A rental firm hires out welding equipment to fabrication shops that have short runs of repeat work and no robot of their own. It needs a mobile MIG welding station: a hand-pushed cart with a six-axis collaborative arm, a wire feeder and a torch. A new crew uses it every few weeks. They drag it over sills, hang things on it and yank its leads. The depot must be able to replace any damaged section with hand tools.

Some jobs are steelwork too large to bring to the cart. The arm must then work standing on the job itself, which may not be drilled and may have no edge to grip. It must stay put if the power fails.

Air is dusty, with spatter and splashes. The customer supplies mains and a gas cylinder. The station takes 200 mm spools of 1.2 mm wire and Euro-connector torches, and tools fit an ISO 9409-1-50-4-M6 face.

The maker is a machinery builder with cutting, forming, welding, machining, coating and electrical assembly. It buys from foundries, forges, moulders, extruders, stampers, rubber and electronics firms, and drive and bearing suppliers.

| Target | Limit |
|---|---|
| Volume | 200 a year |
| Cost to make | under €17,000 |
| Width, leads hung | 900 mm |
| Length without arm | 1400 mm |
| Mass | 330 kg |
| Arm payload | 5 kg |
| Reach from shoulder | at least 1150 mm |
| Repeatability | ±0.1 mm |
| Arm with its mount, two-person lift | 55 kg |
| Welding | 300 A at 60% duty |
| Supply | 380 V three-phase, 16.5 kW |
| Shielding gas | 4 bar |
| Push on handle | 400 N |
| Load on top | 500 N |
| Arm sealing | IP54 |

---

**What the hire trade asks for**

Four cases size the station: the arm stretched sideways with 5 kg, 400 N on the handle, 330 kg crossing a sill on three wheels, and the arm standing alone on oily steel. Replacement with hand tools means screwed modules wherever damage is likely.

**Two heavy boxes under one deck**

A 300 A duty calls for a source rated 350 A at 60%, a water-cooled torch and 70 mm² welding leads. The source is 600 mm long and the cooler 500 mm. In line they need 1100 mm, more than the 936 mm frame that suits the length limit. Side by side, with 14 mm between them, they take 524 mm and pass a 532 mm doorway. They sit low, on a floor 184 mm up.

The frame is welded 40 x 40 x 2 mm S235 tube. An aluminium frame would save mass that the limit doesn't need saved, and would cost more. Four braked swivel castors carry 200 kg each. On a sill, two wheels on one diagonal can carry nearly everything. That is 140 kg apiece at the estimated 280 kg, but 165 kg at the 330 kg limit, so castors of 150 kg would hold only if the station, with its leads and anything on its top, stayed under 300 kg. With 500 N on top of 330 kg it is (330 + 51) / 2 = 190 kg, but the arm and mount, about 49 kg set 363 mm behind the middle, add 49 × 363 / 840 = 21 kg to a rear wheel. At 211 kg the castors are overloaded, and must be rated higher before release. The castors' trail is 35 mm; a longer one would cut into the tipping margin below.

The controls get a closed bay above a shelf, away from spatter and coolant. A filter fan serves that bay, and two exhaust fans draw air past the source and cooler.

**Keeping the cart on its wheels**

The arm stands at the rear, away from whoever pushes. By estimated masses, the stretched arm and payload put about 190 Nm on the shoulder. The side is the worst direction: a castor swivelled inward touches the floor 215 mm from the centreline. The rest of the station, about 255 kg, resists with 255 × 9.81 × 0.215 = 538 Nm. The arm's axis lies 62 mm inside that line, so the overturning moment is about 180 Nm and the margin is three. Outriggers would be one more thing for hirers to lose.

**Reach, and what each axis must hold**

Links of 610 and 570 mm and a 120 mm wrist offset give 1300 mm from the shoulder axis to the last axis.

| Axis | Holding load, estimated | Motor × ratio × 0.7 efficiency | Rated |
|---|---|---|---|
| Shoulder | 190 Nm | 2.7 × 120 × 0.7 = 227 Nm | 220 Nm |
| Elbow | 77 Nm | 1.6 × 100 × 0.7 = 112 Nm | 100 Nm |
| Wrist 1 | 12 Nm | 0.55 × 100 × 0.7 = 38.5 Nm | 31 Nm |

The base sees no gravity torque on a level floor, but uses the shoulder's module, with a weaker brake. The last two wrists use wrist 1's, one of them in a longer housing. Three joint sizes therefore serve six axes, which helps cost and the depot's stock. Peak ratings are 330, 150 and 55 Nm. Torch and mount weigh about 1.6 kg, so the rest of the 5 kg is left for the cable that hangs on the arm.

The upper arm is 75 mm across at its waist with 4 mm walls. At 330 Nm its stress is 330,000 / 15,000 mm³ = 22 MPa, low for A356.

**A gear without play**

A planetary gear with 3 arcminutes of backlash would move the tool 1.1 mm at full reach. Strain-wave gears avoid that, and leave a hollow centre. Each output runs in one crossed-roller bearing, which takes tilting moment in 10 or 13 mm of width.

The output has its own 19-bit encoder, besides the motor's. One count at 1300 mm is 2π × 1300 / 524,288 = 0.016 mm. A spring-applied brake behind each motor holds the pose when power goes.

**Joints that come apart from outside**

Axial flange bolts would need heads outside the barrel or access inside it. Instead, a spigot enters a socket and radial M4 screws pull the two together under a silicone band. At 3 Nm a screw gives 3 / (0.2 × 0.004) = 3.75 kN. Twenty of them, with friction of 0.1 at 50 mm radius, hold 375 Nm against the 330 Nm peak. The shoulder brake, closing on a moving arm, can load its coupling to 549 Nm; whether screws and dowel carry the rest in shear has to be worked out. The 94 and 80 mm couplings hold 240 and 102 Nm by the same sum.

**Standing on the job**

Clamps need an edge, and electromagnets let go in a power cut. Four switchable permanent magnets of 500 kgf do neither. On oily steel they resist turning with 4 × 4905 N × 0.1 × 0.157 m = 308 Nm. The base brake has to slip before that. At 1 Nm it slips at 1 × 120 = 120 Nm alone, but gear friction adds to that and is still to be measured. At the 0.7 efficiency above it makes 120 / 0.7 = 171 Nm, a margin of 1.8. A 2 Nm brake would make 343 Nm, and the magnets would turn first.

On a sloping job the stretched arm's weight turns the base too, by about 190 Nm times the sine of the slope. At 15° that is 49 Nm, and the brake's 120 Nm holds it 2.4 times over. The instructions allow no steeper job. Against peeling the magnets hold 2 × 4905 × 0.17 = 1668 Nm, and the shoulder brake slips at 3.2 × 120 / 0.7 = 549 Nm.

Off the cart the arm is powered only while all four hold sensors are made. On the cart, four M10 bolts and two locating pins hold the plate. A 2 mm seat keeps the poles 0.5 mm off the deck.

**Leads inside, torch cable outside**

The power cores and data pair pass through each joint's hollow tube, 13 mm in bore in the large joints and 8 mm in the wrists. The torch cable is 36 mm across and must stay outside. It loops round the cart, slides through a guide and is strapped to both links. Its slack limits the wrists to half a turn each way.

**Supply and stopping**

Source, cooler, drives and controls add up to 16.5 kW, counting the source's 14.4 kVA as kilowatts, which is 25 A at 380 V, so the plug and main breaker are 32 A. A safety relay drops the source contactor at once. Half a second later it drops two contactors in series on the arm's 48 V, whatever the software does.

**Processes for 200 a year**

The cost aim rules out press tools and die-casting dies for the large pieces. The cabinet is laser-cut and folded sheet, welded and powder coated, with flat side and rear panels. Housings and links are A356 sand castings, then machined at their bores, rims and couplings. Blends and hollow links cost little in a sand mould. Shafts and flanges are turned. The caps are moulded in ABS, with draft. Motors, gears, bearings, brakes, source, cooler and wire drive are bought.

**Building and mending it**

The frame is welded, then coated, and the arm pad's holes are machined after welding. Controls are wired on a bench tray that slides in from the right and is held by four screws, with the terminals facing a side hatch. Source and cooler enter from the front, and the door lifts out without hinges. Each joint is built as a module. The arm is coupled from the base out, its leads are plugged in and the joints are capped. The torch and its straps come last.

**Check against the brief**

The brief wants any damaged section replaced with hand tools. That is missed, and holds up the release: the model below still has a welded skin.

- Volume: 200 a year suits the processes, none of which needs large tooling. Shop hours for 1200 joints a year are to be worked out.
- Cost: not costed. Sand castings, folded sheet, a steel frame and three joint sizes serve it.
- Width: met, about 795 mm over the hung torch cable.
- Length: met, about 1250 mm from handle brackets to hung leads.
- Mass: estimated at 280 kg without its leads, to be weighed.
- Payload: rated torques exceed the estimated holding loads. To be tested with the cable on.
- Reach: met, 1300 mm.
- Repeatability: to be tested.
- Two-person lift: about 49 kg without cables, to be weighed.
- Welding: the source gives 350 A at 60%, the torch is rated 350 A, the coupling and work clamp 400 A. Heating of the torch and its socket at 300 A is to be tested.
- Supply: not shown. 14.4 + 0.37 + 1.5 + 0.24 = 16.51 kW is over the limit before the power supplies' own losses, unless the source's power factor makes up for it. If measurement shows otherwise, the source must be capped nearer 300 A.
- Gas: valve and hose to be tested at 4 bar.
- Wire, torch and tools: met by a hub for 200 mm spools, rolls for 1.2 mm wire, a Euro socket, and four M6 on a 50 mm circle.
- Sills: not shown. From rest, 400 N lifts two wheels under 140 kg over only 50 × (1 − cos 16°) = 2 mm. The firm must give its sills' height, to settle larger wheels or a ramp.
- Hung things and yanked leads: the firm must name a force, to test bar, arm and cable glands at.
- Push: the bar sees 400 × 480 / 4 / 1047 = 46 MPa. Brackets and posts to be tested.
- Load on top: not shown on a sill. At the estimated 280 kg a rear castor carries 187 kg, which it holds, but at the 330 kg limit it is overloaded. The deck is to be tested. The 3 mm deck spans at most 290 mm between its supports.
- IP54: lip seals, O-rings and gaskets are fitted. To be tested.

I accept some weak spots, though not the welded skin or the unmeasured slope. On oily steel the margin against turning is only 1.8, and the base axis is held to 100 Nm and a quarter of its speed there. The arm may not stand on a job steeper than 15°, and nothing in the station measures the slope. The base needs a tilt sensor that stops the arm there, and the firm must say whether its jobs are steeper. The axes have no hard stops. The corner posts, fascia and deck are welded, so the depot can't replace those with hand tools, as the brief asks. They must be screwed on, with the sills, lintel and head cap that join them, each earthed as the side panels are, and the deck sealed above the controls; whether the posts then still take the 400 N push has to be worked out. The motors total 2410 W on a 1500 W supply, so they can't all run flat out together. The large joints' drive boards may reach about 75 °C at rated torque, an estimate still to be tested.

design.py (build123d, millimetres) builds the pieces and their assembly, and ends with product, the parts list, where each made piece names the folder of its shop programs. Its other words: bodies: what moves as one, the first standing still; joins: how the copies of a body hold; joints: a tree, each at 0 in the pose drawn; stops: copies that meet at the end of a range; couples: gears, screws, belts and cables; springs: their two ends; cables: drawn only; order: each copy with the way it comes from, and how far; show: about six seconds of the product at work; carries: the load of its use; yearly: how many are made in a year; spec: the ratings, loads, sizes and flows of such a product; drives: what moves each axis; tools: tool points with their payload. Part 1 of 6:

FILE: design.py
"""Mobile MIG welding station: a steel cart with a six-axis collaborative arm, a wire feeder and a torch."""

import math
from dataclasses import dataclass
from functools import cache

from build123d import *


# ---------------------------------------------------------------- cart
CART_W = 700
CART_L = 1050
BASE_Z, DECK_Z, HEAD_Z = 130, 810, 885
HEAD_T = 115
SHEET_T, PANEL_T, DECK_T = 2, 1.5, 3
CORNER_X, CORNER_Y = 42, 48
DOORWAY, POST_RETURN = 266, 20
SIDE, END = CART_W / 2, CART_L / 2
HEAD_Y = END - HEAD_T
POCKET_Z, POCKET_DEPTH, POCKET_SLANT, MULLION = 761, 55, 30, 22

TUBE, TUBE_WALL, TUBE_R, VENT_D = 40, 2, 3, 4
FRAME_X, FRAME_Y = SIDE - SHEET_T, END - POCKET_DEPTH - SHEET_T
RAIL_X, RAIL_Y = FRAME_X - TUBE / 2, FRAME_Y - TUBE / 2
PAD_T, CASTOR_PAD = 12, (160, 120)
LOW_RAIL_Z, TOP_RAIL_Z = BASE_Z + PAD_T + TUBE / 2, DECK_Z - DECK_T - TUBE / 2
FLOOR_Z = LOW_RAIL_Z + TUBE / 2
SHELF_Z, SHELF_Y = 580, FRAME_Y - TUBE + 6
SHELF_RAIL_Z = SHELF_Z - TUBE / 2
LOW_CROSS_YS, TOP_CROSS_YS = (-RAIL_Y, 0, RAIL_Y), (-RAIL_Y, -100, 228, RAIL_Y)
PANEL_SCREW_YS, REAR_SCREW_PITCH = (-370, 0, 370), 300
POST_SCREW_X = 283
PILOT_D, CLINCH_D = 3.8, 6.4  # for tapping screws ISO 7049 ST4.8, and self-clinching nuts M5
LOUVRE, LOUVRE_PITCH = (90, 6), (110, 20)
HATCH, HATCH_AT, COVER, COVER_SCREWS, KEYHOLE = (560, 150), (80, 680), (620, 180), (590, 110), (11, 10)
SIDE_EARTH_AT, COVER_EARTH_AT = (-270, 640), (-180, 620)

DOOR_W, DOOR_H, DOOR_Z, DOOR_GAP = 526, 594, 147, 3
DOOR_FLANGE, DOOR_STOP, TAB_X, TAB_W, TAB_SHOULDER, TAB_L, TAB_Y = 15, 150, 150, 80, 5, 16, 18
DOOR_TILT, TAB_SLOT, SILL_BAR_T, SILL_GAP = 6, (17.7, 20.9), 3, 1
DIAMOND, SMALL_DIAMOND = (15, 30), (10, 22)
VENT_PITCH, VENT_COUNT, VENT_Z = (31, 40.5), (13, 9), 211
LATCH, LATCH_X, LATCH_Z = (30, 47), 189, 561
LATCH_BODY, LATCH_THROW, BOLT, BOLT_Y, BOLT_BITE, BOLT_RAMP = (26, 43), 7, (14, 8), 17, 2.5, (7, 3.5)

BAR_D, BAR_WALL, BAR_OPEN, BAR_SEAT = 32, 1.5, 480, 20
BAR_Y, BAR_Z = 75, 861
BRACKET_H = 40
BRACKET_SCREW_PITCH, BRACKET_SEAT, BRACKET_NOTCH = 20, 12, (12, -46, -76)
DOUBLER, DOUBLER_X = (34, 6), 4
BRACKET_OUTLINE = [(-16, 0), (-22, -50), (-43, -50), (-43, -100), (-13, -100), (15, -25), (13, 0)]

CASTOR_X, CASTOR_Y, CASTOR_TRAIL = 250, 420, 35
CASTOR_PLATE, CASTOR_HOLES = (115, 100, 5), (84, 71)
WHEEL_D, WHEEL_W = 100, 40
CASTOR_HEADINGS = (-68, -42, -90, -90)

# Bought units inside the cabinet: size, place and the pitch of their fixing screws
SOURCE, SOURCE_AT, SOURCE_HOLES = (280, 600, 355), (-122, -30), (220, 500)
COOLER, COOLER_AT, COOLER_HOLES = (230, 500, 350), (147, -80), (170, 400)
CONTROLLER, CONTROLLER_AT, CONTROLLER_HOLES = (273, 373, 165), (-140, -180), (220, 300)
SUPPLY, SUPPLY_AT, SUPPLY_HOLES = (127, 278, 84), (65, -220), (90, 230)
SHUNT, SHUNT_AT, SHUNT_HOLES = (70, 170, 45), (170, -280), (40, 140)
SOURCE_SOCKETS, COOLER_SOCKETS, CONTROLLER_SOCKETS, SUPPLY_SOCKETS = range(-110, 111, 44), range(-75, 76, 50), range(-105, 106, 35), (-30, 30)
SHUNT_SOCKETS = (-15, 15)
SOCKET_L, SOCKET_RISE = 12, 0.8

# The controls are wired on the bench, on a tray that slides onto the shelf from the right. The switchgear hangs on its upright wall, with all terminal screws toward the hatch.
# Places on the wall are (y, z)
TRAY_BACK, TRAY_WALL, TRAY_W, TRAY_RUNNER, TRAY_WALL_Z = -295, 217, 750, 10, 715
TRAY_EARS, TRAY_EAR_ZS, TRAY_SCREW_Y, TRAY_SCREW_ZS, TRAY_WINDOW, TRAY_WINDOW_AT = 800, (610, 672), 390, (625, 660), (210, 28), (-60, 616)
TRAY_LUG_T, TRAY_LUG_Y, TRAY_LUG_Z, FRAME_EARTH_Z, TRAY_STOP, TRAY_PLAY = 6, 378, 700, 687, (600, 12), 0.5
DIN_L, DIN_AT, DIN_HOLE_PITCH, WIRE_ENTRY = 540, (80, 680), 510, 0.4  # EN 60715 rail, 35 x 7.5
DIN_YS = {"Main breaker": 290, "Earth block": 236, "Source contactor": 186, "Terminal block": 134, "Control breaker": 79, "Control supply": 26, "Safety relay": -10, "Contactor": (-55, -102),
          "Bus breaker": -150}

# The shelf and its two walls shut the switchgear off from spatter, coolant and the source's hot air. Places on a wall are (x, z)
FILTER, FILTER_HOLE, FAN_AT, OUTLET_AT = 148, 125, (80, 680), (50, 680)
WALL_GLANDS = {"pendant": (-244, 724), "cooler": (-92, 680), "arm": (-60, 724), "source": (270, 608), "mains": (235, 720)}
SMALL_GLAND_D, SMALL_GLANDS = 12, {"panel earth": (-258, 665), "source link": (-195, 735), "fans": (-50, 630), "stop": (165, 720), "earth": (285, 745)}

# Rear panel (x, z) and deck (x, y)
STOP_AT, SWITCH_AT, ARM_OUTLET_AT, DECK_STOP_AT, BUTTON_D = (-165, 720), (-235, 720), (60, 724), (250, -350), 22.4
STOP_BLOCK, SWITCH_BLOCK, PANEL_EARTH_AT, ARM_OUTLET_PITCH = (30, 40, 31), (48, 48, 46), (244, 665), 76
PENDANT, PENDANT_Z, HOLSTER_HOLES, HOLSTER_DEPTH = (250, 40, 180), 485, (290, 60), 44
FAN, FAN_T, FAN_HOLES, FANS_AT, GRILLE_PITCH = 180, 38, (153, 153), [(-120, 290), (120, 290)], 10
HOOK, HOOK_T, HOOK_SCREWS, HOOKS_AT = (24, 85, 30), 3, (-22, -42), [(-225, 635), (225, 635)]
GLAND_D, REAR_GLANDS = 25, [(-245, 240), (0, 240), (244, 724)]
DECK_GLANDS = [(-158, 495), (-199, 495)]

# ---------------------------------------------------------------- wire feeder
FEEDER_AT, FEEDER_W, FEEDER_H = (-213, -300), 170, 311
FEEDER_FOOT, FEEDER_LIP = 45, 14
FEEDER_TOP, FEEDER_KNEE = 45, (300, 270)
FEEDER_L, FEEDER_BACK = 500, 165
FEEDER_SCREWS = [(x, y) for x in (-60, 60) for y in (40, 255)]
FEEDER_BAR, HANDLE_AT, HANGER_AT, BRACE_AT, BAR_SLOT = 25, (19, 296), (20, 222), (285, 254), (60, 8)
SPOOL_D, SPOOL_W, SPOOL_BORE, SPOOL_AT = 200, 55, 50.5, (190, 135)  # ISO 544 spool S 200
SPOOL_WINDOW, DRIVE_WINDOW, DRIVE_COVER, DRIVE_COVER_AT, DRIVE_COVER_PITCH, HOOD_Y, HOOD_LIP, HOOD_SCREW_PITCH = 250, (136, 108), (156, 170), (405, 95), 134, 322, 22, 100
HOOD_SLOT, INLET_PLATE, INLET_SLOT, INLET_SCREWS = 36, (72, 118), 10, (56, 90)
WIRE_Z, DRIVE_Y, DRIVE_HOLES, ROLL_D, ROLL_PITCH = 85, 405, (60, 90), 30, 50
ROLL_GAP, ROLL_GROOVE = 0.4, 0.6  # the two grooves leave 1.13 for a wire of 1.2
ARM_PIVOT, ARM_TAIL, ARM_LIFT, PRESSURE_SPRING = (8, 38), (52, 30), 4, (1.6, 11, 17, 22)  # the spring: wire, outside, fitted and free length
VALVE_AT, COUPLING_AT, FEEDER_GLAND_AT = (-50, 40), (55, 80), (55, 128)
PLUG_Z, PLUG_SCREW_PITCH, CLIP_AT, CLIP_SCREW_PITCH = 196, 14, (105, 172), 54
LEAD_D, LEAD_TURNS = 15, 6

# ---------------------------------------------------------------- magnetic base
ARM_X, ARM_Y = 153, 363
PLATE, PLATE_T, INSULATOR_T = (385, 290), 10, 2
PLATE_BOLTS, MAGNET_PITCH, HANDLE_PITCH, HANDLE_D, HANDLE_CLEAR = (280, 40), (264, 170), (120, 250), 20, 55
# The poles stand proud of the plate, with an air gap round them and a flange that carries no flux. On the cart a seat holds them off the unbroken deck
MAGNET_D, MAGNET_POLE_D, MAGNET_H, MAGNET_EARS, MAGNET_EAR_W, MAGNET_EAR_T, POLE_PROUD, POLE_GAP = 94, 90, 50, 122, 18, 6, 1.5, 5
MAGNET_TURNS, HOLD_SENSOR, HOLD_SENSOR_Z, DOCK_SEAT = (-45, 45, -135, 135), (12, 8, 16), 39, (365, 270)
# Locating pins DIN 6321, one round and one flattened. The plate's holes have a lead-in, and are opened from above to a short land that doesn't wedge
PIN_HEAD, PIN_SHANK, PIN_NOSE, PIN_LAND, PIN_HOLE, PIN_LEAD_IN, PIN_RELIEF = (12, 18), (6, 9), (3, 15), 2.5, 12.2, 14.2, 22
CERAMIC_PIN, BUSH_FLANGE, FOOT_WASHER = (8, 20), (21, 3), (21, 8.4, 4)
GUIDE_X, GUIDE_W, GUIDE_H, GUIDE_T = 262, 52, 132, 3
# The guide is cranked forward from its foot, so that it and its clamp stay more than a finger clear of the shoulder's sweep
GUIDE_Y, GUIDE_KNEE, GUIDE_FOOT, GUIDE_SCREWS = 70, 30, (184, 214), (30, 200)
GUIDE_CLAMP, GUIDE_CLAMP_Z, GUIDE_CLAMP_OFF, GUIDE_CLAMP_EAR, GUIDE_CLAMP_FOOT, CABLE_SLOPE = (48, 41, 16), 108, 27, 32, 4, 35
GUIDE_MOUTH_R = 3
FOOT_D, FOOT_PCD, FOOT_FLANGE, FOOT_CONE_D, FOOT_WALL = 190, 170, 12, 136, 9
SOCKET_Z, SOCKET_X, SOCKET_FACE_D, FOOT_BOLT_D = 42, 60, 28, 11
SENSOR_SOCKET_Z, SENSOR_SOCKET_X, SENSOR_FACE_D, SENSOR_PLUG_L = 68, 58, 14, 25

# ---------------------------------------------------------------- arm
BASE_HEIGHT, UPPER_ARM, FOREARM = 168, 610, 570
SIDE_OFFSET, FLANGE_OFFSET = 175, 115
FOREARM_RISE = 7
TOOL_HEADING = 25
CAP_SLANT, CAP_WALL, CAP_EDGE, CAP_DRAFT, GASKET_T, GASKET_GAP = 10, 2.5, 5, 1, 2, 1.35
SPIGOT_L, SEAT_L, SHOULDER_L, SCREW_Z, BAND_T = 12, 12, 2.4, 5.1, 2
COUPLING_GAP, FIT, PILOT_FIT, GLUE_GAP, DOWEL_GRIP, SPIGOT_WALL = 3, 0.1, 0.05, 0.05, 0.02, 8
# A coupling's socket and spigot are H7/g6, so that its screws (class 10.9, 3 N m) draw the one tight on the other
SPIGOT_FIT = 0.02
# What centres the gear (end shield, circular spline, bearing cap, the flexspline's pilot) is fine-turned to H6/h5, and the wave generator is pressed on.
# The cap's register is a step larger, so that the others pass it freely
REGISTER_FIT, REGISTER_STEP, WAVE_GRIP = 0.01, 1, 0.01
# The output bearing's rings are up to 0.1 narrow. The cap seats on the spacer, and each ring has a shim that is chosen by measure for its nip
SHIM_T, NIP, OUTER_NIP, LIP_ROOT = 0.5, 0.03, 0.01, 0.4
OUTPUT_SEAL_Z, WEB_Z, HUB_ROOT_R, WAVE_HUB, SPRING_T, RETAINER_T, TUBE_SEAL_W = 3.3, -7, 1.5, 9, 1.5, 1.2, 5
TUBE_PILOT, TUBE_THREAD, GEAR_DOWEL, GEAR_DOWEL_IN, GEAR_DOWEL_OUT = 4, 10, 3, 6, 4
BRAKE_H, BRAKE_FLANGE, RING_BASE, RING_T, RING_SCREW = 13, 3, 4.5, 2.5, (3, 8)
POST_L, BACK_GRIP, BOARD_T, READER_GAP, READER_LIP, CAP_POST_L = 22, 5, 1.6, 3, 0.5, 6
POST_ANGLE, BRAKE_ANGLE, RELEASE_ANGLE, GEAR_DOWEL_ANGLE = 60, 30, 90, 180
# On the drive board, which lies with its sockets toward the cap
MOTOR_PLUG_ANGLE, MOTOR_LEAD_ANGLE, WINDING_LEAD_ANGLE, BRAKE_LEAD_ANGLE, READER_LEAD_ANGLE = 120, 160, 203, 228, 322
PLUG_RISE, PLUG_L, MOTOR_PIN_PITCH, POWER_PIN_PITCH, MOTOR_HOLE = 2.6, 9, 3.5, 5, 13  # the hole passes the motor's MR30 plug
# In the three large joints a block leads the transistors' heat into the housing: a foot beside the brake, and a table over it. Places are the board's
BLOCK_R, BLOCK_ARC, BLOCK_EDGE, BLOCK_FILLET = 53.5, (84, 151), [(-38, 21.5), (-38, 6.5), (-12.5, 6.5), (-8, 22), (-8, 34), (5.5, 34)], 6
BLOCK_STEPS, BLOCK_RECESS = ((42.5, 7.4), (21.5, 1.8)), (7, 2)  # the table's thickness inside each radius; room for the motor socket's pins
BLOCK_SCREW_R, BLOCK_SCREW_ANGLES, BLOCK_SCREW_L = 49, (90, 145), 20
GAP_PAD_T, LONG_PAD, LONG_PAD_AT, SHORT_PAD, SHORT_PAD_AT = 2.8, (25, 13), (-25.3, 13.2), (13, 13), (-1.2, 40.8)
BLOCK_H = POST_L + BOARD_T + READER_GAP - GAP_PAD_T
BLOCK_SEAT = BLOCK_H + BACK_GRIP - BLOCK_SCREW_L
CORE_D, DATA_D = 2.6, 2.5  # 2.5 mm2 under FEP, and the CAN pair
BEND_DROP, BEND_REACH, BEND_WALL = 61, 85, 5
STRAP_W, STRAP_T, STRAP_LAP, STRAP_Z, FORE_STRAP_Z, SLEEVE_D = 48, 2.5, 70, 114, 115, 36
UPPER_ARM_ROWS = [(20, 109), (45, 98), (75, 85), (115, 77), (160, 75), (250, 81), (350, 88), (430, 92)]
FOREARM_ROWS = [(35, 89), (90, 77), (170, 68), (270, 67), (350, 72), (400, 78)]
LINK_WALL = 4

# Tool flange ISO 9409-1-50-4-M6, and the torch mount on it
ISO_PCD, ISO_PILOT, ISO_RECESS, ISO_DEPTH, ISO_PIN, TOOL_SOCKET_Z, RELIEF_D = 50, 63, 31.5, 6, 6, -24, 28
TORCH_D, TORCH_BEND, TORCH_Z = 38, 22, -45
BUSH_D, BUSH_L, BUSH_COLLAR, TORCH_PIN_IN = 44, 60, 48, 4
TOOL_FLOOR, TOOL_BOARD_D, TOOL_POST_PCD, TOOL_POST_L = 17, 62, 53, 5
TOOL_PLUGS = {"power": (0, 2), "data": (0, -5), "tool": (20, 0)}
CLAMP, CLAMP_R, CLAMP_GAP, CLAMP_CAP_H, CLAMP_SCREWS, PILOT_H = (50, 72), 4, 1, 28, (30, 58), 4
HOLDER_Z, CLAMP_Z = TORCH_Z + CLAMP_GAP / 2, TORCH_Z - CLAMP_GAP / 2
HOLDER_SEAT_Z, CLAMP_SEAT_Z = -11, CLAMP_Z - 19

PITCH = {2: 0.4, 3: 0.5, 4: 0.7, 5: 0.8, 6: 1, 8: 1.25, 10: 1.5}
CLEAR = {3: 3.4, 4: 4.5, 5: 5.5, 6: 6.6, 8: 9, 10: 11}


@dataclass(frozen=True)
class Coupling:
    """Where two links plug together: a spigot in a socket, a dowel, radial screws and a band over them."""

    name: str
    outside: float
    spigot: float
    screws: int
    screw: int
    screw_l: int
    dowel: int
    dowel_l: int

    seat = property(lambda c: c.outside - 2 * BAND_T)
    plug = property(lambda c: c.spigot - SPIGOT_FIT)
    dowel_hole = property(lambda c: c.dowel - DOWEL_GRIP if c.dowel > 2 else c.dowel + GLUE_GAP)  # the smallest is bonded in
    dowel_r = property(lambda c: (c.seat + c.spigot) / 4)
    angles = property(lambda c: [(k + 0.5) * 360 / c.screws for k in range(c.screws)])


LARGE = Coupling("Large", 114, 100, 20, 4, 12, 3, 8)
MEDIUM = Coupling("Medium", 94, 80, 16, 4, 12, 3, 8)
SMALL = Coupling("Small", 80, 68, 8, 4, 10, 2, 6)


@dataclass(frozen=True)
class Family:
    """Bearings, brake, encoders and boards that joints of like size share"""

    name: str
    output: Coupling
    bearing: tuple  # rotor bearing: bore, outside, width
    bearing_no: int
    seal: tuple  # rotor seal: bore, outside, width
    stator: float
    rotor: tuple  # bore, outside
    end_turn: float
    shaft_bore: float
    shaft_shoulder: float
    flat: float
    circlip: tuple  # DIN 471: groove, outside, thickness
    disc_t: float
    tube: tuple  # outside, bore
    tube_seal: float
    tube_bearing: tuple  # bore, outside, width
    brake: tuple  # body, bolt circle
    post_r: float
    board: tuple  # outside, hole
    phase_d: float
    channel: float

    journal = property(lambda f: f.bearing[0] + 0.01)  # k5
    shaft_end = property(lambda f: f.bearing[0] - 1)
    flat_r = property(lambda f: f.shaft_end / 2 - f.flat)
    retainer = property(lambda f: (f.bearing[1] - 3.5, f.bearing[1] + 1.5, RETAINER_T))
    tube_thread = property(lambda f: f.tube[0] - 1)  # pitch 1
    reader_r = property(lambda f: f.tube[0] / 2 + 13)
    motor_hole = property(lambda f: polar((f.stator - 2 - MOTOR_HOLE) / 2 - 0.5, -MOTOR_LEAD_ANGLE))
    spread = property(lambda f: f.board[0] / 75)
    notches = property(lambda f: {0: 13, MOTOR_LEAD_ANGLE: round(4 * f.phase_d + 4), WINDING_LEAD_ANGLE: 5, BRAKE_LEAD_ANGLE: 6, READER_LEAD_ANGLE: 6})


ARM = Family("Arm", LARGE, (25, 37, 7), 6805, (28, 35, 4), 85, (36, 52), 4, 19, 28, 0.7, (22.9, 29, 1.2), 3, (17, 13), 35, (15, 21, 4), (70, 77), 47, (102, 26), 2.2, 9)
WRIST = Family("Wrist", SMALL, (17, 26, 5), 6803, (19, 25, 3), 60, (22, 34), 3.5, 13, 19.5, 0.5, (15.2, 20.5, 1), 2, (12, 8), 25, (10, 15, 3), (47, 54), 33.5, (75, 16), 1.5, 7)


@dataclass(frozen=True)
class JointSize:
    """One size of joint. z runs from the housing's front face to the cap, and the side port points along x."""

    name: str
    family: Family
    barrel: float
    wall: float
    port: Coupling
    port_z: float
    rim_z: float
    blend: float
    gear: int  # strain-wave size
    ratio: int
    roller: tuple  # crossed-roller bearing: bore, outside, width
    roller_z: float
    hub_shoulder: float
    roller_lip: float
    cup: tuple  # flexspline: outside, length
    boss: tuple  # its boss: outside, thickness, bore, bolt circle
    boss_screws: tuple  # count, size, length
    spline: tuple  # circular spline: outside, width, bolt circle
    gear_screws: tuple  # count, size, length
    gear_dowel_l: int
    wave_w: float
    stack: float
    channel_x: float
    slot_z: float
    web_z: float = WEB_Z  # the floor of the output flange's recess

    reach = property(lambda j: j.barrel / 2 + SEAT_L + 1)
    roller_end = property(lambda j: j.roller_z + j.roller[2])
    clamp_z = property(lambda j: j.roller_end + SHIM_T)
    register = property(lambda j: j.spline[0] + REGISTER_STEP)
    cup_z = property(lambda j: j.roller_end + j.family.disc_t)
    nose_z = property(lambda j: j.cup_z + 2.5)
    gear_z = property(lambda j: j.cup_z + j.cup[1])
    spline_z = property(lambda j: j.gear_z - j.spline[1])
    shield_z = property(lambda j: j.gear_z + j.family.seal[2])
    front_bearing_z = property(lambda j: j.shield_z + 1)
    retainer_z = property(lambda j: j.front_bearing_z + j.family.bearing[2])
    stack_z = property(lambda j: j.retainer_z + 3)
    wall_z = property(lambda j: j.stack_z + j.stack + j.family.end_turn + 1)
    spring_z = property(lambda j: j.wall_z + j.family.bearing[2])
    back_z = property(lambda j: j.spring_z + SPRING_T)
    ring_z = property(lambda j: j.back_z + BRAKE_H + 0.5)
    output_ring_z = property(lambda j: j.ring_z + RING_BASE + 0.5)
    reader_z = property(lambda j: j.back_z + POST_L)
    board_z = property(lambda j: j.reader_z + BOARD_T + READER_GAP)
    cap_seat_z = property(lambda j: j.board_z + BOARD_T + CAP_POST_L + CAP_WALL)
    top_z = property(lambda j: j.cap_seat_z + 1.8)
    cam_z = property(lambda j: j.gear_z - 1 - j.wave_w)
    wave_z = property(lambda j: j.cam_z - WAVE_HUB)
    gear_grip = property(lambda j: 1.7 * j.gear_screws[1] + 0.4)
    gear_head_z = property(lambda j: j.clamp_z - j.gear_grip + j.gear_screws[2])
    dowel_depth = property(lambda j: j.spline_z - GEAR_DOWEL_IN + j.gear_dowel_l + 1 - j.shield_z)
    rim = property(lambda j: Pos(0, 0, j.rim_z) * Rot(0, -CAP_SLANT, 0))
    board = property(lambda j: Pos(0, 0, j.board_z + BOARD_T) * FLIP)


SHOULDER = JointSize("Shoulder", ARM, 122, 4, LARGE, 66, 130.5, 6, 32, 120, (60, 90, 13), 5, 68, 80, (82, 44), (52, 5, 26, 38), (8, 8, 20), (110, 20, 100), (12, 5, 70), 35, 12.5, 26, 51.5, 71, -11)
ELBOW = JointSize("Elbow", ARM, 116, 4, MEDIUM, 66, 115.5, 6, 25, 100, (50, 80, 13), 5, 58, 70, (63, 37), (42, 4, 22, 32), (8, 6, 16), (105, 16, 96), (12, 4, 60), 30, 10, 18, 49, 64)
HAND = JointSize("Wrist", WRIST, 86, 3.5, SMALL, 61, 100, 4, 17, 100, (30, 55, 10), 3.5, 36, 48, (43, 32.5), (29, 3, 14, 22), (8, 4, 12), (77, 12, 70), (6, 3, 50), 24, 7, 13, 35.5, 54)
SIZES = (SHOULDER, SHOULDER, ELBOW, HAND, HAND, HAND)

FOOT_H = BASE_HEIGHT - SHOULDER.port_z - COUPLING_GAP
UPPER_TUBE_L = UPPER_ARM - SHOULDER.reach - ELBOW.reach
FORE_TUBE_L = FOREARM - BEND_REACH - HAND.reach
FOREARM_OFFSET = SHOULDER.reach + SHOULDER.port_z - ELBOW.port_z - BEND_DROP
LONG_REACH = SIDE_OFFSET - FOREARM_OFFSET - HAND.port_z - COUPLING_GAP
TOOL_FLANGE_L = FLANGE_OFFSET - HAND.port_z - COUPLING_GAP

UP, DOWN = (Align.CENTER, Align.CENTER, Align.MIN), (Align.CENTER, Align.CENTER, Align.MAX)
FLIP = Rot(180, 0, 0)


# ================================================================ features that recur
def chamfered(section):
    """(diameter, z) corners, a third figure being a chamfer, as (radius, z) points."""
    corners, points = [Vector(p[0] / 2, p[1]) for p in section], []
    for k, (p, at) in enumerate(zip(section, corners)):
        ways = [corners[k - 1], corners[(k + 1) % len(corners)]] if len(p) > 2 and p[2] else []
        points += [at + (to - at).normalized() * p[2] for to in ways] or [at]
    return [(p.X, p.Y) for p in points]


def turned(section, mode=Mode.ADD, at=Location()):
    with BuildSketch(Plane.XZ) as sketch:
        Polygon(*chamfered(section), align=None)
    revolve(sketch.sketch.moved(at), axis=Axis.Z.located(at), mode=mode)


def ring(outside, bore, z0, z1, edge=0.3):
    return [(bore, z0, edge), (outside, z0, edge), (outside, z1, edge), (bore, z1, edge)]


def hole(d, depth):
    Cylinder(d / 2, depth, align=DOWN, mode=Mode.SUBTRACT)


def tap_depths(size, grip):
    """Depth of the thread and of the drill for a screw that goes in by grip."""
    return round(grip + 1.6 * PITCH[size], 1), round(grip + 3.6 * PITCH[size], 1)


def tapped(size, grip):
    thread, drill = tap_depths(size, grip)
    hole(size, thread)
    hole(size - PITCH[size], drill)


def countersink_d(size):
    return round(2.24 * size + 0.1, 2)


def countersunk(size, depth):
    head = countersink_d(size)
    hole(CLEAR[size], depth)
    Cone(0, head / 2, head / 2, align=DOWN, mode=Mode.SUBTRACT)
    Cylinder(head / 2, 1, align=UP, mode=Mode.SUBTRACT)


def polar(r, angle):
    return r * math.cos(math.radians(angle)), r * math.sin(math.radians(angle))


def circle(d, count, start=None):
    """Points on a bolt circle; they straddle the x axis unless start says otherwise."""
    return [polar(d / 2, (180 / count if start is None else start) + k * 360 / count) for k in range(count)]


def corners(pitch, at=(0, 0)):
    return [(at[0] + sx * pitch[0] / 2, at[1] + sy * pitch[1] / 2) for sy in (-1, 1) for sx in (-1, 1)]


def on(points, z):
    return [Pos(x, y, z) for x, y in points]


def under(points, z):
    return [Pos(x, y, z) * FLIP for x, y in points]


def both_sides(half):
    return [*half, *((-x, y) for x, y in reversed(half))]


def folded(line, t, plane=Plane.XY):
    """Section of a sheet that lies to the left of the line, bent to an inside radius of its thickness."""
    line = [Vector(*p) for p in line]
    ways = [(b - a).normalized() for a, b in zip(line, line[1:])]
    lefts = [Vector(-w.Y, w.X) for w in ways]
    other = [p + (a + b) * (t / (1 + a.dot(b))) for p, a, b in zip(line, [lefts[0], *lefts], [*lefts, lefts[-1]])]
    with BuildSketch(plane) as section:
        Polygon(*line, *reversed(other), align=None)
        for k in range(1, len(line) - 1):
            outer, inner = (line[k], other[k]) if ways[k - 1].cross(ways[k]).Z > 0 else (other[k], line[k])
            for corner, radius in ((inner, t), (outer, 2 * t)):
                fillet(section.vertices().sort_by_distance(corner)[0], radius)
    return section.sketch


def socket_screws(c):
    """Screw heads round a coupling, whose socket faces +z at z = 0."""
    return [Rot(0, 0, a) * Pos(c.seat / 2 - 0.3, 0, -SCREW_Z) * Rot(0, 90, 0) for a in c.angles]


def socket_holes(c, at=Location()):
    with Locations([at * screw for screw in socket_screws(c)]):
        countersunk(c.screw, (c.seat - c.spigot) / 2 + 1)
    with Locations(at * Pos(c.dowel_r, 0, 0)):
        hole(c.dowel_hole, c.dowel_l - 2)


def socket_section(c, depth):
    return [(0, 0), (c.spigot + 1, 0), (c.spigot, -0.5), (c.spigot, -depth), (0, -depth)]


def spigot_holes(c, at=Location()):
    with Locations([at * screw * Pos(0, 0, -(c.seat - c.spigot) / 2 + 1) for screw in socket_screws(c)]):
        hole(c.screw, SPIGOT_WALL + 2.5)
        hole(c.screw - PITCH[c.screw], SPIGOT_WALL + 5.2)
        with Locations((0, 0, -SPIGOT_WALL - 5.2)):
            Cone(0, (c.screw - PITCH[c.screw]) / 2, 1, align=DOWN, mode=Mode.SUBTRACT)
    with Locations(at * Pos(c.dowel_r, 0, 0) * FLIP):
        hole(c.dowel + 0.1, 3)


# ================================================================ joints: made pieces
def housing_body(j, reach, stock=0):
    """Barrel and side port, blended into one another."""
    with BuildPart() as body:
        with Locations((0, 0, -stock - 5)):
            Cylinder(j.barrel / 2, j.top_z + 2 * stock + 5, rotation=(0, 0, 180), align=UP)
        with Locations(Pos(0, 0, j.port_z) * Rot(0, 90, 0)):
            Cylinder(j.port.outside / 2, reach + stock, align=UP)
        fillet([e for e in body.edges() if e.geom_type not in (GeomType.LINE, GeomType.CIRCLE)], j.blend)
    return body.part


def housing_bore(j):
    f = j.family
    return [(j.register + 2, 0), (j.register, 1.7), (j.register, j.spline_z + 1), (j.spline[0], j.spline_z + 2), (j.spline[0], j.shield_z), (f.stator, j.shield_z, 0.5),
            (f.stator, j.stack_z + j.stack), (f.stator - 2, j.stack_z + j.stack), (f.stator - 2, j.wall_z), (f.bearing[1], j.wall_z, 0.5),
            (f.bearing[1], j.back_z), (j.barrel - 2 * j.wall, j.back_z), (j.barrel - 2 * j.wall, j.top_z)]


def port_face(j, reach):
    return Pos(reach, 0, j.port_z) * Rot(0, 90, 0)


def gear_holes(j):
    return circle(j.spline[2], j.gear_screws[0])


def gear_dowel(j, z):
    return Pos(*polar(j.spline[2] / 2, GEAR_DOWEL_ANGLE), z)


def post_holes(f):
    return circle(2 * f.post_r, 3, POST_ANGLE)


def brake_holes(f):
    return circle(f.brake[1], 3, BRAKE_ANGLE)


def block_holes(f):
    return [polar(BLOCK_SCREW_R, -angle) for angle in BLOCK_SCREW_ANGLES if f is ARM]


def counterbore_d(size):
    return {3: 6, 4: 7.5, 5: 9.5, 6: 11}[size]


def slot_end(j):
    return j.port_z + j.port.spigot / 2 - 15


@cache
def make_housing(j, reach):
    f, c, port = j.family, j.port, port_face(j, reach)
    with BuildPart() as housing:
        add(housing_body(j, reach))
        split(bisect_by=Plane.XY, keep=Keep.TOP)
        split(bisect_by=Plane(j.rim), keep=Keep.BOTTOM)
        turned([(j.barrel - 3, 0), (j.barrel + 20, 0), (j.barrel + 20, 1.5), (j.barrel, 1.5)], Mode.SUBTRACT)
        turned([(0, 0), *housing_bore(j), (0, j.top_z)], Mode.SUBTRACT)
        turned([(c.seat, 0), (c.seat, -SEAT_L), (c.outside + 20, -SEAT_L), (c.outside + 20, 0)], Mode.SUBTRACT, port)
        turned(socket_section(c, reach - j.barrel / 2), Mode.SUBTRACT, port)
        socket_holes(c, port)
        # cable way from the port past the stator to the rear chamber
        with BuildSketch(Plane.YZ.offset(j.channel_x - f.channel / 2)):
            with Locations((0, (slot_end(j) + j.slot_z + f.channel / 2) / 2)):
                SlotCenterToCenter(slot_end(j) - j.slot_z - f.channel / 2, f.channel + 1, rotation=90)
        extrude(amount=j.barrel / 2 - j.channel_x + f.channel, mode=Mode.SUBTRACT)
        with Locations((j.channel_x + 0.2, 0, j.back_z)):
            hole(f.channel - 0.5, j.back_z - slot_end(j) + 2)
        with Locations(on(gear_holes(j), j.back_z)):
            hole(counterbore_d(j.gear_screws[1]), j.back_z - j.gear_head_z)
            hole(CLEAR[j.gear_screws[1]], j.back_z - j.gear_z)
        with Locations(on(post_holes(f) + block_holes(f), j.back_z)):
            tapped(3, BACK_GRIP)
        with Locations(on(brake_holes(f), j.back_z)):
            hole(3, j.back_z - j.wall_z)
        with Locations(on([f.motor_hole], j.back_z)):
            hole(MOTOR_HOLE, j.back_z - j.wall_z)
        with Locations(gear_dowel(j, j.shield_z) * FLIP):
            hole(GEAR_DOWEL + FIT, j.dowel_depth)
    return housing.part


def cap_body(j, wall=0):
    """The cap's outside, or with a wall its inside, before the rim is cut."""
    low = j.rim_z - j.barrel / 2 * math.tan(math.radians(CAP_SLANT)) - 2
    high = j.top_z - wall - low
    with BuildPart() as body:
        with Locations((0, 0, low)):
            Cone(j.barrel / 2 - wall, j.barrel / 2 - wall - high * math.tan(math.radians(CAP_DRAFT)), high, align=UP)
        fillet(body.edges().group_by(Axis.Z)[-1], CAP_EDGE - wall)
        if wall:
            with Locations(on(post_holes(j.family), j.cap_seat_z - CAP_WALL)):
                Cone(4.6, 4.8, 3, align=UP, mode=Mode.SUBTRACT)
    return body.part


def cap_holes(j):
    with Locations(on(post_holes(j.family), j.cap_seat_z)):
        Cone(3.2, 3.3, 3, align=UP, mode=Mode.SUBTRACT)
        hole(CLEAR[3], CAP_WALL)


@cache
def make_cap(j):
    with BuildPart() as cap:
        add(cap_body(j))
        add(cap_body(j, CAP_WALL), mode=Mode.SUBTRACT)
        split(bisect_by=Plane(j.rim).offset(GASKET_GAP), keep=Keep.TOP)
        cap_holes(j)
    return cap.part


@cache
def make_cap_gasket(j):
    stretch = 1 / math.cos(math.radians(CAP_SLANT))
    with BuildPart() as gasket:
        with BuildSketch():
            for r, mode in ((j.barrel / 2 - 0.5, Mode.ADD), (j.barrel / 2 - j.wall, Mode.SUBTRACT)):
                Ellipse(r * stretch, r, mode=mode)
        extrude(amount=GASKET_T)
    return gasket.part


def output_flange_section(j):
    f, c = j.family, j.family.output
    tip, shim, seat = -COUPLING_GAP - SPIGOT_L, j.roller_z - SHIM_T + NIP, j.nose_z - TUBE_PILOT
    return [(f.tube[0], j.web_z, 1 + WEB_Z - j.web_z), (c.spigot - 2 * SPIGOT_WALL, j.web_z), (c.spigot - 2 * SPIGOT_WALL, tip, 0.3), (c.plug, tip, 0.8), (c.plug, -COUPLING_GAP),
            (c.seat, -COUPLING_GAP), (c.seat, SHOULDER_L - COUPLING_GAP, 0.3), (j.hub_shoulder, SHOULDER_L - COUPLING_GAP), (j.hub_shoulder, shim, 0.3),
            (j.roller[0], shim), (j.roller[0], j.roller_end, 0.5), (j.boss[2] - REGISTER_FIT, j.roller_end), (j.boss[2] - REGISTER_FIT, j.nose_z, 0.4),
            (f.tube[0], j.nose_z, 0.3), (f.tube[0], seat), (f.tube_thread, seat), (f.tube_thread, seat - TUBE_THREAD), (f.tube[0], seat - TUBE_THREAD)]


def boss_holes(j):
    return circle(j.boss[3], j.boss_screws[0])


def boss_grip(j):
    return j.boss_screws[2] - j.boss[1] - j.family.disc_t


@cache
def make_output_flange(j):
    with BuildPart() as flange:
        turned(output_flange_section(j))
        fillet(flange.edges().filter_by(GeomType.CIRCLE).filter_by(lambda e: math.isclose(e.radius, j.hub_shoulder / 2)).sort_by(Axis.Z)[0], HUB_ROOT_R)
        spigot_holes(j.family.output, Pos(0, 0, -COUPLING_GAP))
        with Locations(on(boss_holes(j), j.roller_end)):
            tapped(j.boss_screws[1], boss_grip(j))
    return flange.part


def o_ring_groove(j):
    """Root diameter, start and width of the groove for a cord of 2."""
    return j.register - 3, 1.9, 2.7


def bearing_cap_section(j):
    d, lip, (root, z, w) = j.register - REGISTER_FIT, j.roller_z + OUTER_NIP, o_ring_groove(j)
    return [(j.roller_lip, 0.2, 0.3), (d, 0.2, 0.3), (d, z), (root, z), (root, z + w), (d, z + w), (d, j.clamp_z, 0.5),
            (j.roller[1], j.clamp_z, 0.3), (j.roller[1], lip, LIP_ROOT), (j.roller_lip, lip)]


@cache
def make_bearing_cap(j):
    with BuildPart() as cap:
        turned(bearing_cap_section(j))
        with Locations(on(gear_holes(j), j.clamp_z)):
            tapped(j.gear_screws[1], j.gear_grip)
        with Locations(gear_dowel(j, j.clamp_z)):
            hole(GEAR_DOWEL + FIT, GEAR_DOWEL_OUT + 1)
    return cap.part


def gear_spacer_section(j):
    inside = j.spline[2] - j.gear_screws[1] - 6
    return [(j.roller_lip, j.clamp_z, 0.3), (j.register - FIT, j.clamp_z, 0.5), (j.register - FIT, j.spline_z, 0.5), (inside, j.spline_z, 0.3),
            (inside, j.roller_end + j.boss[1]), (j.roller_lip, j.roller_end + j.boss[1])]


@cache
def make_gear_spacer(j):
    with BuildPart() as spacer:
        turned(gear_spacer_section(j))
        with Locations(on(gear_holes(j), j.gear_z)):
            hole(CLEAR[j.gear_screws[1]], j.gear_z)
        with Locations(gear_dowel(j, j.spline_z), gear_dowel(j, j.clamp_z) * FLIP):
            hole(GEAR_DOWEL - DOWEL_GRIP, GEAR_DOWEL_IN)
    return spacer.part


@cache
def make_clamp_disc(j):
    with BuildPart() as disc:
        with BuildSketch():
            Circle(j.hub_shoulder / 2)
            Circle(j.boss[2] / 2 + 0.15, mode=Mode.SUBTRACT)
            with Locations(boss_holes(j)):
                Circle(j.boss_screws[1] / 2 + 0.15, mode=Mode.SUBTRACT)
        extrude(amount=j.family.disc_t)
    return disc.part


def output_tube_section(j):
    """Screwed into the output flange from the rear, and carried by a bearing in the encoder reader."""
    f, seat = j.family, j.nose_z - TUBE_PILOT
    (outside, bore), journal, tip, end = f.tube, f.tube_bearing[0] - 0.02, seat - TUBE_THREAD + 1, j.reader_z + READER_LIP + f.tube_bearing[2]
    return [(bore, tip, 0.2), (f.tube_thread, tip, 0.6), (f.tube_thread, seat - 2), (f.tube_thread - 1.3, seat - 2), (f.tube_thread - 1.3, seat), (outside - 0.03, seat),
            (outside - 0.03, j.output_ring_z), (journal, j.output_ring_z), (journal, end, 0.3), (bore, end, 0.3)]


@cache
def make_output_tube(j):
    with BuildPart() as tube:
        turned(output_tube_section(j))
    return tube.part


def end_shield_section(j):
    """Holds the rotor's fixed bearing between a shoulder and a bevelled retaining ring."""
    f, d = j.family, j.spline[0] - REGISTER_FIT
    (_, seal_d, web), (_, seat, width), groove = f.seal, f.bearing, f.retainer[1]
    z = web + 1 + width
    return [(seal_d, 0, 0.3), (d, 0, 0.3), (d, web, 0.5), (seat + 6, web), (seat + 6, z + 2.5, 0.3), (seat, z + 2.5, 0.4),
            (seat, z + RETAINER_T), (groove, z + RETAINER_T), (groove, z), (seat, z), (seat, web + 1), (seal_d - 1.5, web + 1), (seal_d - 1.5, web), (seal_d, web)]


@cache
def make_end_shield(j):
    """Shares the circular spline's bore, and is clamped behind it by the gear screws."""
    web = j.family.seal[2]
    with BuildPart() as shield:
        turned(end_shield_section(j))
        with Locations(on(gear_holes(j), web)):
            hole(CLEAR[j.gear_screws[1]], web)
        with Locations(gear_dowel(j, web)):
            hole(CLEAR[GEAR_DOWEL], web)
    return shield.part


def circlip_groove(j):
    return j.cam_z - j.family.circlip[2] - 0.1, j.cam_z


def rotor_shaft_section(j):
    f, ((nose, step), (_, end)), (z0, z1) = j.family, shaft_flats(j), circlip_groove(j)
    journal, seat, collar = f.journal, f.rotor[0] - GLUE_GAP, j.stack_z + j.stack
    return [(f.shaft_bore, nose, 0.3), (f.shaft_end, nose, 0.4), (f.shaft_end, z0), (f.circlip[0], z0), (f.circlip[0], z1), (f.shaft_end, z1), (f.shaft_end, step),
            (journal, step, 0.2), (journal, j.retainer_z), (f.shaft_shoulder, j.retainer_z), (f.shaft_shoulder, j.stack_z), (seat, j.stack_z, 0.5), (seat, collar),
            (f.rotor[0] + 2, collar), (f.rotor[0] + 2, collar + 1.2), (f.shaft_shoulder, collar + 1.2), (f.shaft_shoulder, j.wall_z), (journal, j.wall_z),
            (journal, j.spring_z + 0.5, 0.2), (f.shaft_end, j.spring_z + 0.5), (f.shaft_end, end, 0.4), (f.shaft_bore, end, 0.3)]


def shaft_flats(j):
    """From and to of the flat that drives the wave generator, and of that for brake hub and encoder ring."""
    return (j.cam_z - 3, j.front_bearing_z + 0.3), (j.back_z + 0.5, j.ring_z + RING_BASE)


@cache
def make_rotor_shaft(j):
    f = j.family
    with BuildPart() as shaft:
        turned(rotor_shaft_section(j))
        for z0, z1 in shaft_flats(j):
            with Locations((f.flat_r + 2, 0, z0)):
                Box(4, f.shaft_end, z1 - z0, align=UP, mode=Mode.SUBTRACT)
    return shaft.part


@cache
def make_drive_board(f):
    with BuildPart() as board:
        with BuildSketch():
            Circle(f.board[0] / 2)
            Circle(f.board[1] / 2, mode=Mode.SUBTRACT)
            with Locations(post_holes(f)):
                Circle(1.6, mode=Mode.SUBTRACT)
            for angle, d in f.notches.items():
                with Locations(polar(f.board[0] / 2, angle)):
                    Circle(d / 2, mode=Mode.SUBTRACT)
        extrude(amount=BOARD_T)
    return board.part


def board_sockets(f):
    """Each socket's place on the drive board, the way its mouth faces, and how far off that is. All lie flat, on the side toward the cap."""
    at, rim, hole_r = lambda x, y: (round(f.spread * x, 1), round(f.spread * y, 1)), f.board[0] / 2, f.board[1] / 2
    return {"tube power": ((0, hole_r + 14), 270, PLUG_L), "tube data": ((-hole_r - 8, -7), 25, 2.5), "channel power": (at(-1, -16), 20, PLUG_L), "channel data": (at(13, 4), 0, 2.5),
            "motor": (polar(f.brake[1] / 2 - 0.5, MOTOR_PLUG_ANGLE), MOTOR_PLUG_ANGLE + 90, PLUG_L),
            **{name: (polar(rim - 11, angle), angle, 2.5) for name, angle in (("winding", WINDING_LEAD_ANGLE), ("brake", BRAKE_LEAD_ANGLE), ("reader", READER_LEAD_ANGLE))}}


BLOCK_HOLES = [polar(BLOCK_SCREW_R, angle) for angle in BLOCK_SCREW_ANGLES]


def block_outline():
    start, end = (polar(BLOCK_R, angle) for angle in BLOCK_ARC)
    with BuildSketch() as outline:
        with BuildLine():
            RadiusArc(start, end, -BLOCK_R)
            Polyline(end, *BLOCK_EDGE, start)
        make_face()
        fillet([outline.vertices().sort_by_distance(at)[0] for at in (BLOCK_EDGE[0], BLOCK_EDGE[-2])], BLOCK_FILLET)
    return outline.sketch


def block_recess():
    with BuildSketch() as recess:
        with Locations(board_sockets(ARM)["motor"][0]):
            SlotCenterToCenter(2 * MOTOR_PIN_PITCH, BLOCK_RECESS[0], rotation=MOTOR_PLUG_ANGLE)
    return recess.sketch


@cache
def make_heat_block():
    """z runs from the table's face, where the gap pads lie, to the foot."""
    with BuildPart() as block:
        extrude(block_outline(), amount=BLOCK_H, dir=(0, 0, 1))
        for r, table in BLOCK_STEPS:
            with Locations((0, 0, table)):
                Cylinder(r, BLOCK_H, align=UP, mode=Mode.SUBTRACT)
        extrude(block_recess(), amount=BLOCK_RECESS[1], mode=Mode.SUBTRACT)
        with Locations(under(BLOCK_HOLES, 0)):
            hole(counterbore_d(3), BLOCK_SEAT)
            hole(CLEAR[3], BLOCK_H)
    return block.part


def band_section(c):
    bore = round(0.98 * c.seat, 1)
    return [(bore, 0.2 - SEAT_L), (c.outside, 0.2 - SEAT_L, 0.4), (c.outside, SHOULDER_L - 0.2, 0.4), (bore, SHOULDER_L - 0.2)]


@cache
def make_band(c):
    with BuildPart() as band:
        turned(band_section(c))
    return band.part


# ================================================================ joints: bought parts
@cache
def make_ring(outside, bore, width, edge=0.3):
    with BuildPart() as part:
        turned(ring(outside, bore, 0, width, edge))
    return part.part


@cache
def make_gap_pad(size):
    with BuildPart() as pad:
        Box(*size, GAP_PAD_T, align=DOWN)
    return pad.part


@cache
def make_stator(j):
    f = j.family
    d, bore, turn = f.stator - GLUE_GAP, f.rotor[1] + 1, f.end_turn
    with BuildPart() as stator:
        turned([(bore, 0), (bore + 3, 0), (bore + 3, -turn, 1), (f.stator - 3, -turn, 1), (f.stator - 3, 0), (d, 0), (d, j.stack, 0.4), (f.stator - 3, j.stack),
                (f.stator - 3, j.stack + turn, 1), (bore + 3, j.stack + turn, 1), (bore + 3, j.stack), (bore, j.stack)])
    return stator.part

@cache
def make_wave_generator(j):
    """Pressed on the ground shaft and keyed by its flatted bore; its sleeve bears on the fixed bearing and carries the rotor seal's lip, its hub takes the circlip and the tube's seal."""
    f, d = j.family, j.cup[0] - 2.2
    hub, floor = f.tube_seal + 4, j.wave_z + TUBE_SEAL_W
    with BuildPart() as wave:
        turned([(0, j.cam_z), (f.tube_seal - 1, j.cam_z), (f.tube_seal - 1, floor), (f.tube_seal, floor), (f.tube_seal, j.wave_z, 0.4), (hub, j.wave_z, 0.3), (hub, j.cam_z),
                (hub + 2, j.cam_z), (hub + 3, j.cam_z + 1), (d - 5, j.cam_z + 1), (d - 4, j.cam_z), (d, j.cam_z, 0.5), (d, j.gear_z - 1, 0.5),
                (f.seal[0], j.gear_z - 1), (f.seal[0], j.front_bearing_z, 0.4), (0, j.front_bearing_z)])
        flatted_bore(f, j.front_bearing_z, -WAVE_GRIP)
    return wave.part


@cache
def make_circlip(bore, outside, t):
    with BuildPart() as clip:
        turned(ring(outside, bore, 0, t, 0))
        with Locations((outside / 2, 0, 0)):
            Box(outside / 2, outside / 8, t, align=UP, mode=Mode.SUBTRACT)
    return clip.part


@cache
def make_flexspline(j):
    (d, _), (boss, thick, bore, _) = j.cup, j.boss
    floor = j.cup_z + thick
    with BuildPart() as cup:
        turned([(bore, j.cup_z, 0.4), (boss, j.cup_z), (boss, floor - 1), (d, floor - 1, 1), (d, j.gear_z - 1), (d - 2, j.gear_z - 1), (d - 2, floor, 0.5), (bore, floor)])
        with Locations(on(boss_holes(j), floor)):
            hole(j.boss_screws[1] + 0.4, thick)
    return cup.part


@cache
def make_circular_spline(j):
    with BuildPart() as spline:
        turned(ring(j.spline[0] - REGISTER_FIT, j.cup[0] + 0.2, j.spline_z, j.gear_z, 0.5))
        with Locations(on(gear_holes(j), j.gear_z)):
            hole(CLEAR[j.gear_screws[1]], j.spline[1])
        with Locations(gear_dowel(j, j.gear_z)):
            hole(GEAR_DOWEL + FIT, j.spline[1])
    return spline.part


@cache
def make_roller_ring(j, outer):
    bore, outside, w = j.roller
    pitch, face, gap = (bore + outside) / 2, (outside if outer else bore), (0.06 if outer else -0.06)
    with BuildPart() as race:
        turned([(face, 0, 0.5), (face, w, 0.5), (pitch - 2 + gap, w), (pitch - 2 + gap, w / 2 + 2), (pitch + 2 + gap, w / 2), (pitch - 2 + gap, w / 2 - 2), (pitch - 2 + gap, 0)])
    return race.part


@cache
def make_bearing_ring(sizes, outer):
    bore, outside, w = sizes
    land, face, race = bore + 0.3 * (outside - bore) + 0.1 * outer, outside if outer else bore, min(1.2, (outside - bore) / 7)
    with BuildPart() as part:
        turned([(face, 0, 0.3), (face, w, 0.3), (land, w), (land, w / 2 + race), (land + 2 * race, w / 2), (land, w / 2 - race), (land, 0)])
    return part.part


@cache
def make_lip_seal(shaft, outside, w):
    with BuildPart() as seal:
        turned([(outside + 0.2, 0, 0.3), (outside + 0.2, w, 0.4), (shaft + 2, w), (shaft - 0.3, w / 2), (shaft + 1.5, 0.6), (shaft + 2.5, w - 1.2), (outside - 2, w - 1.2), (outside - 2, 0)])
    return seal.part


@cache
def make_o_ring(bore, cord):
    with BuildPart() as o_ring:
        Torus((bore + cord) / 2, cord / 2)
    return o_ring.part


def flatted_bore(f, length, play=PILOT_FIT):
    with BuildSketch() as bore:
        Circle((f.shaft_end + play) / 2)
        split(bisect_by=Plane.YZ.offset(f.flat_r + 0.03), keep=Keep.BOTTOM)
    extrude(bore.sketch, amount=length, mode=Mode.SUBTRACT)


@cache
def make_brake_body(f):
    """Its mounting face backs the wave spring; with the cap off, a finger on its lever frees the joint without power."""
    (body, pcd), bore = f.brake, f.shaft_end + 5
    with BuildPart() as brake:
        turned([(bore, 0), (pcd + 6, 0, 0.3), (pcd + 6, BRAKE_FLANGE), (body, BRAKE_FLANGE), (body, BRAKE_H, 0.5), (bore, BRAKE_H),
                (bore, 5.7), (body - 8, 5.7), (body - 8, 3), (bore, 3)])
        with Locations(on(brake_holes(f), BRAKE_FLANGE)):
            hole(CLEAR[3], BRAKE_FLANGE)
        with Locations(Rot(0, 0, -MOTOR_LEAD_ANGLE) * Pos(body / 2 + 5.2, 0, 0)):
            Box(10, 10, BRAKE_FLANGE, align=UP, mode=Mode.SUBTRACT)
        with Locations(Rot(0, 0, RELEASE_ANGLE) * Pos(body / 2 + 5, 0, BRAKE_H - 1)):
            Box(14, 10, 2, align=DOWN)
    return brake.part


@cache
def make_brake_disc(f):
    hub, d = f.shaft_end + 4, f.brake[0] - 10
    with BuildPart() as disc:
        turned([(0, 0.5), (hub, 0.5), (hub, 3.1), (d, 3.1), (d, 5.6), (hub, 5.6), (hub, BRAKE_H + 0.5), (0, BRAKE_H + 0.5)])
        flatted_bore(f, BRAKE_H + 1)
    return disc.part


@cache
def make_motor_ring(f):
    inside, d, top = f.tube[0] + 14, f.tube[0] + 24, RING_BASE + 0.5 + RING_T
    with BuildPart() as encoder:
        turned([(0, 0), (d, 0, 0.3), (d, top), (inside, top), (inside, RING_BASE), (0, RING_BASE)])
        flatted_bore(f, RING_BASE)
        with Locations(ring_screw(f) * Pos(0, 0, 3)):
            hole(RING_SCREW[0], RING_SCREW[1] + 4)
    return encoder.part


def ring_screw(f):
    return Pos(f.flat_r + RING_SCREW[1], 0, RING_BASE / 2) * Rot(0, 90, 0)


@cache
def make_output_ring(f):
    """Bonded on the output tube against its shoulder; a pin spanner in its two holes turns the tube in and out."""
    with BuildPart() as encoder:
        turned(ring(f.tube[0] + 12, f.tube_bearing[0] + 0.02, 0, RING_T))
        with Locations(on(circle(f.tube_bearing[0] + 4, 2), RING_T)):
            hole(2, RING_T)
    return encoder.part


@cache
def make_encoder_reader(f):
    """Open between two of its spokes, under the board's transistors."""
    _, seat, w = f.tube_bearing
    with BuildPart() as reader:
        with BuildSketch():
            Circle(f.reader_r)
            Polygon((0, 0), *(polar(2 * f.post_r, POST_ANGLE + turn) for turn in (120, 240)), align=None, mode=Mode.SUBTRACT)
            with PolarLocations(f.post_r / 2, 3, POST_ANGLE):
                SlotCenterToCenter(f.post_r, 7)
        extrude(amount=BOARD_T)
        Cylinder(seat / 2 + 1.5, READER_LIP + w, align=UP)
        turned([(0, 0), (seat - 2, 0), (seat - 2, READER_LIP), (seat - 0.01, READER_LIP), (seat - 0.01, READER_LIP + w), (0, READER_LIP + w)], Mode.SUBTRACT)
        with Locations(on(post_holes(f), BOARD_T)):
            Cylinder(2.75, READER_GAP, align=UP)
            Hole(1.6)
        with Locations(on([polar(f.tube[0] / 2 + 4, POST_ANGLE), polar(f.tube[0] / 2 + 9.5, POST_ANGLE + 120)], 0)):
            Box(4, 4, 0.6, align=DOWN)
    return reader.part


@cache
def make_hex_post(length, stud):
    with BuildPart() as post:
        with BuildSketch():
            RegularPolygon(2.5, 6, major_radius=False)
        extrude(amount=length)
        Cylinder(1.5, stud, align=DOWN)
        with Locations((0, 0, length)):
            hole(3, min(5, length - 1))
    return post.part


# ================================================================ links
def foot_section():
    c, neck = LARGE, FOOT_H - SEAT_L
    return [(FOOT_CONE_D - 2 * FOOT_WALL, 0, 0.5), (FOOT_D, 0, 0.5), (FOOT_D, FOOT_FLANGE, 1.5), (FOOT_CONE_D, FOOT_FLANGE, 5), (c.outside, neck), (c.seat, neck),
            (c.seat, FOOT_H), (c.spigot, FOOT_H, 0.5), (c.spigot, FOOT_H - SPIGOT_L - 1), (c.spigot - 4, FOOT_H - SPIGOT_L - 1), (c.spigot - 4, neck - 4)]


FOOT_SOCKET = Pos(-SOCKET_X, 0, SOCKET_Z) * Rot(0, -90, 0)
SENSOR_SOCKET = Pos(-SENSOR_SOCKET_X, 0, SENSOR_SOCKET_Z) * Rot(0, -90, 0)
FOOT_PINS, PLATE_PINS = circle(FOOT_PCD, 2), circle(PLATE_BOLTS[0], 2, 0)


@cache
def make_foot():
    with BuildPart() as foot:
        turned(foot_section())
        socket_holes(LARGE, Pos(0, 0, FOOT_H))
        with Locations(on(circle(FOOT_PCD, 4), FOOT_FLANGE)):
            hole(FOOT_BOLT_D, FOOT_FLANGE)
        with Locations(on(FOOT_PINS, FOOT_FLANGE)):
            hole(CERAMIC_PIN[0] + 0.02, FOOT_FLANGE)
        for socket, face, size in ((FOOT_SOCKET, SOCKET_FACE_D, 20), (SENSOR_SOCKET, SENSOR_FACE_D, 8)):
            with Locations(socket):
                Cylinder(face / 2, 10, align=UP, mode=Mode.SUBTRACT)
                hole(size, 12)
    return foot.part
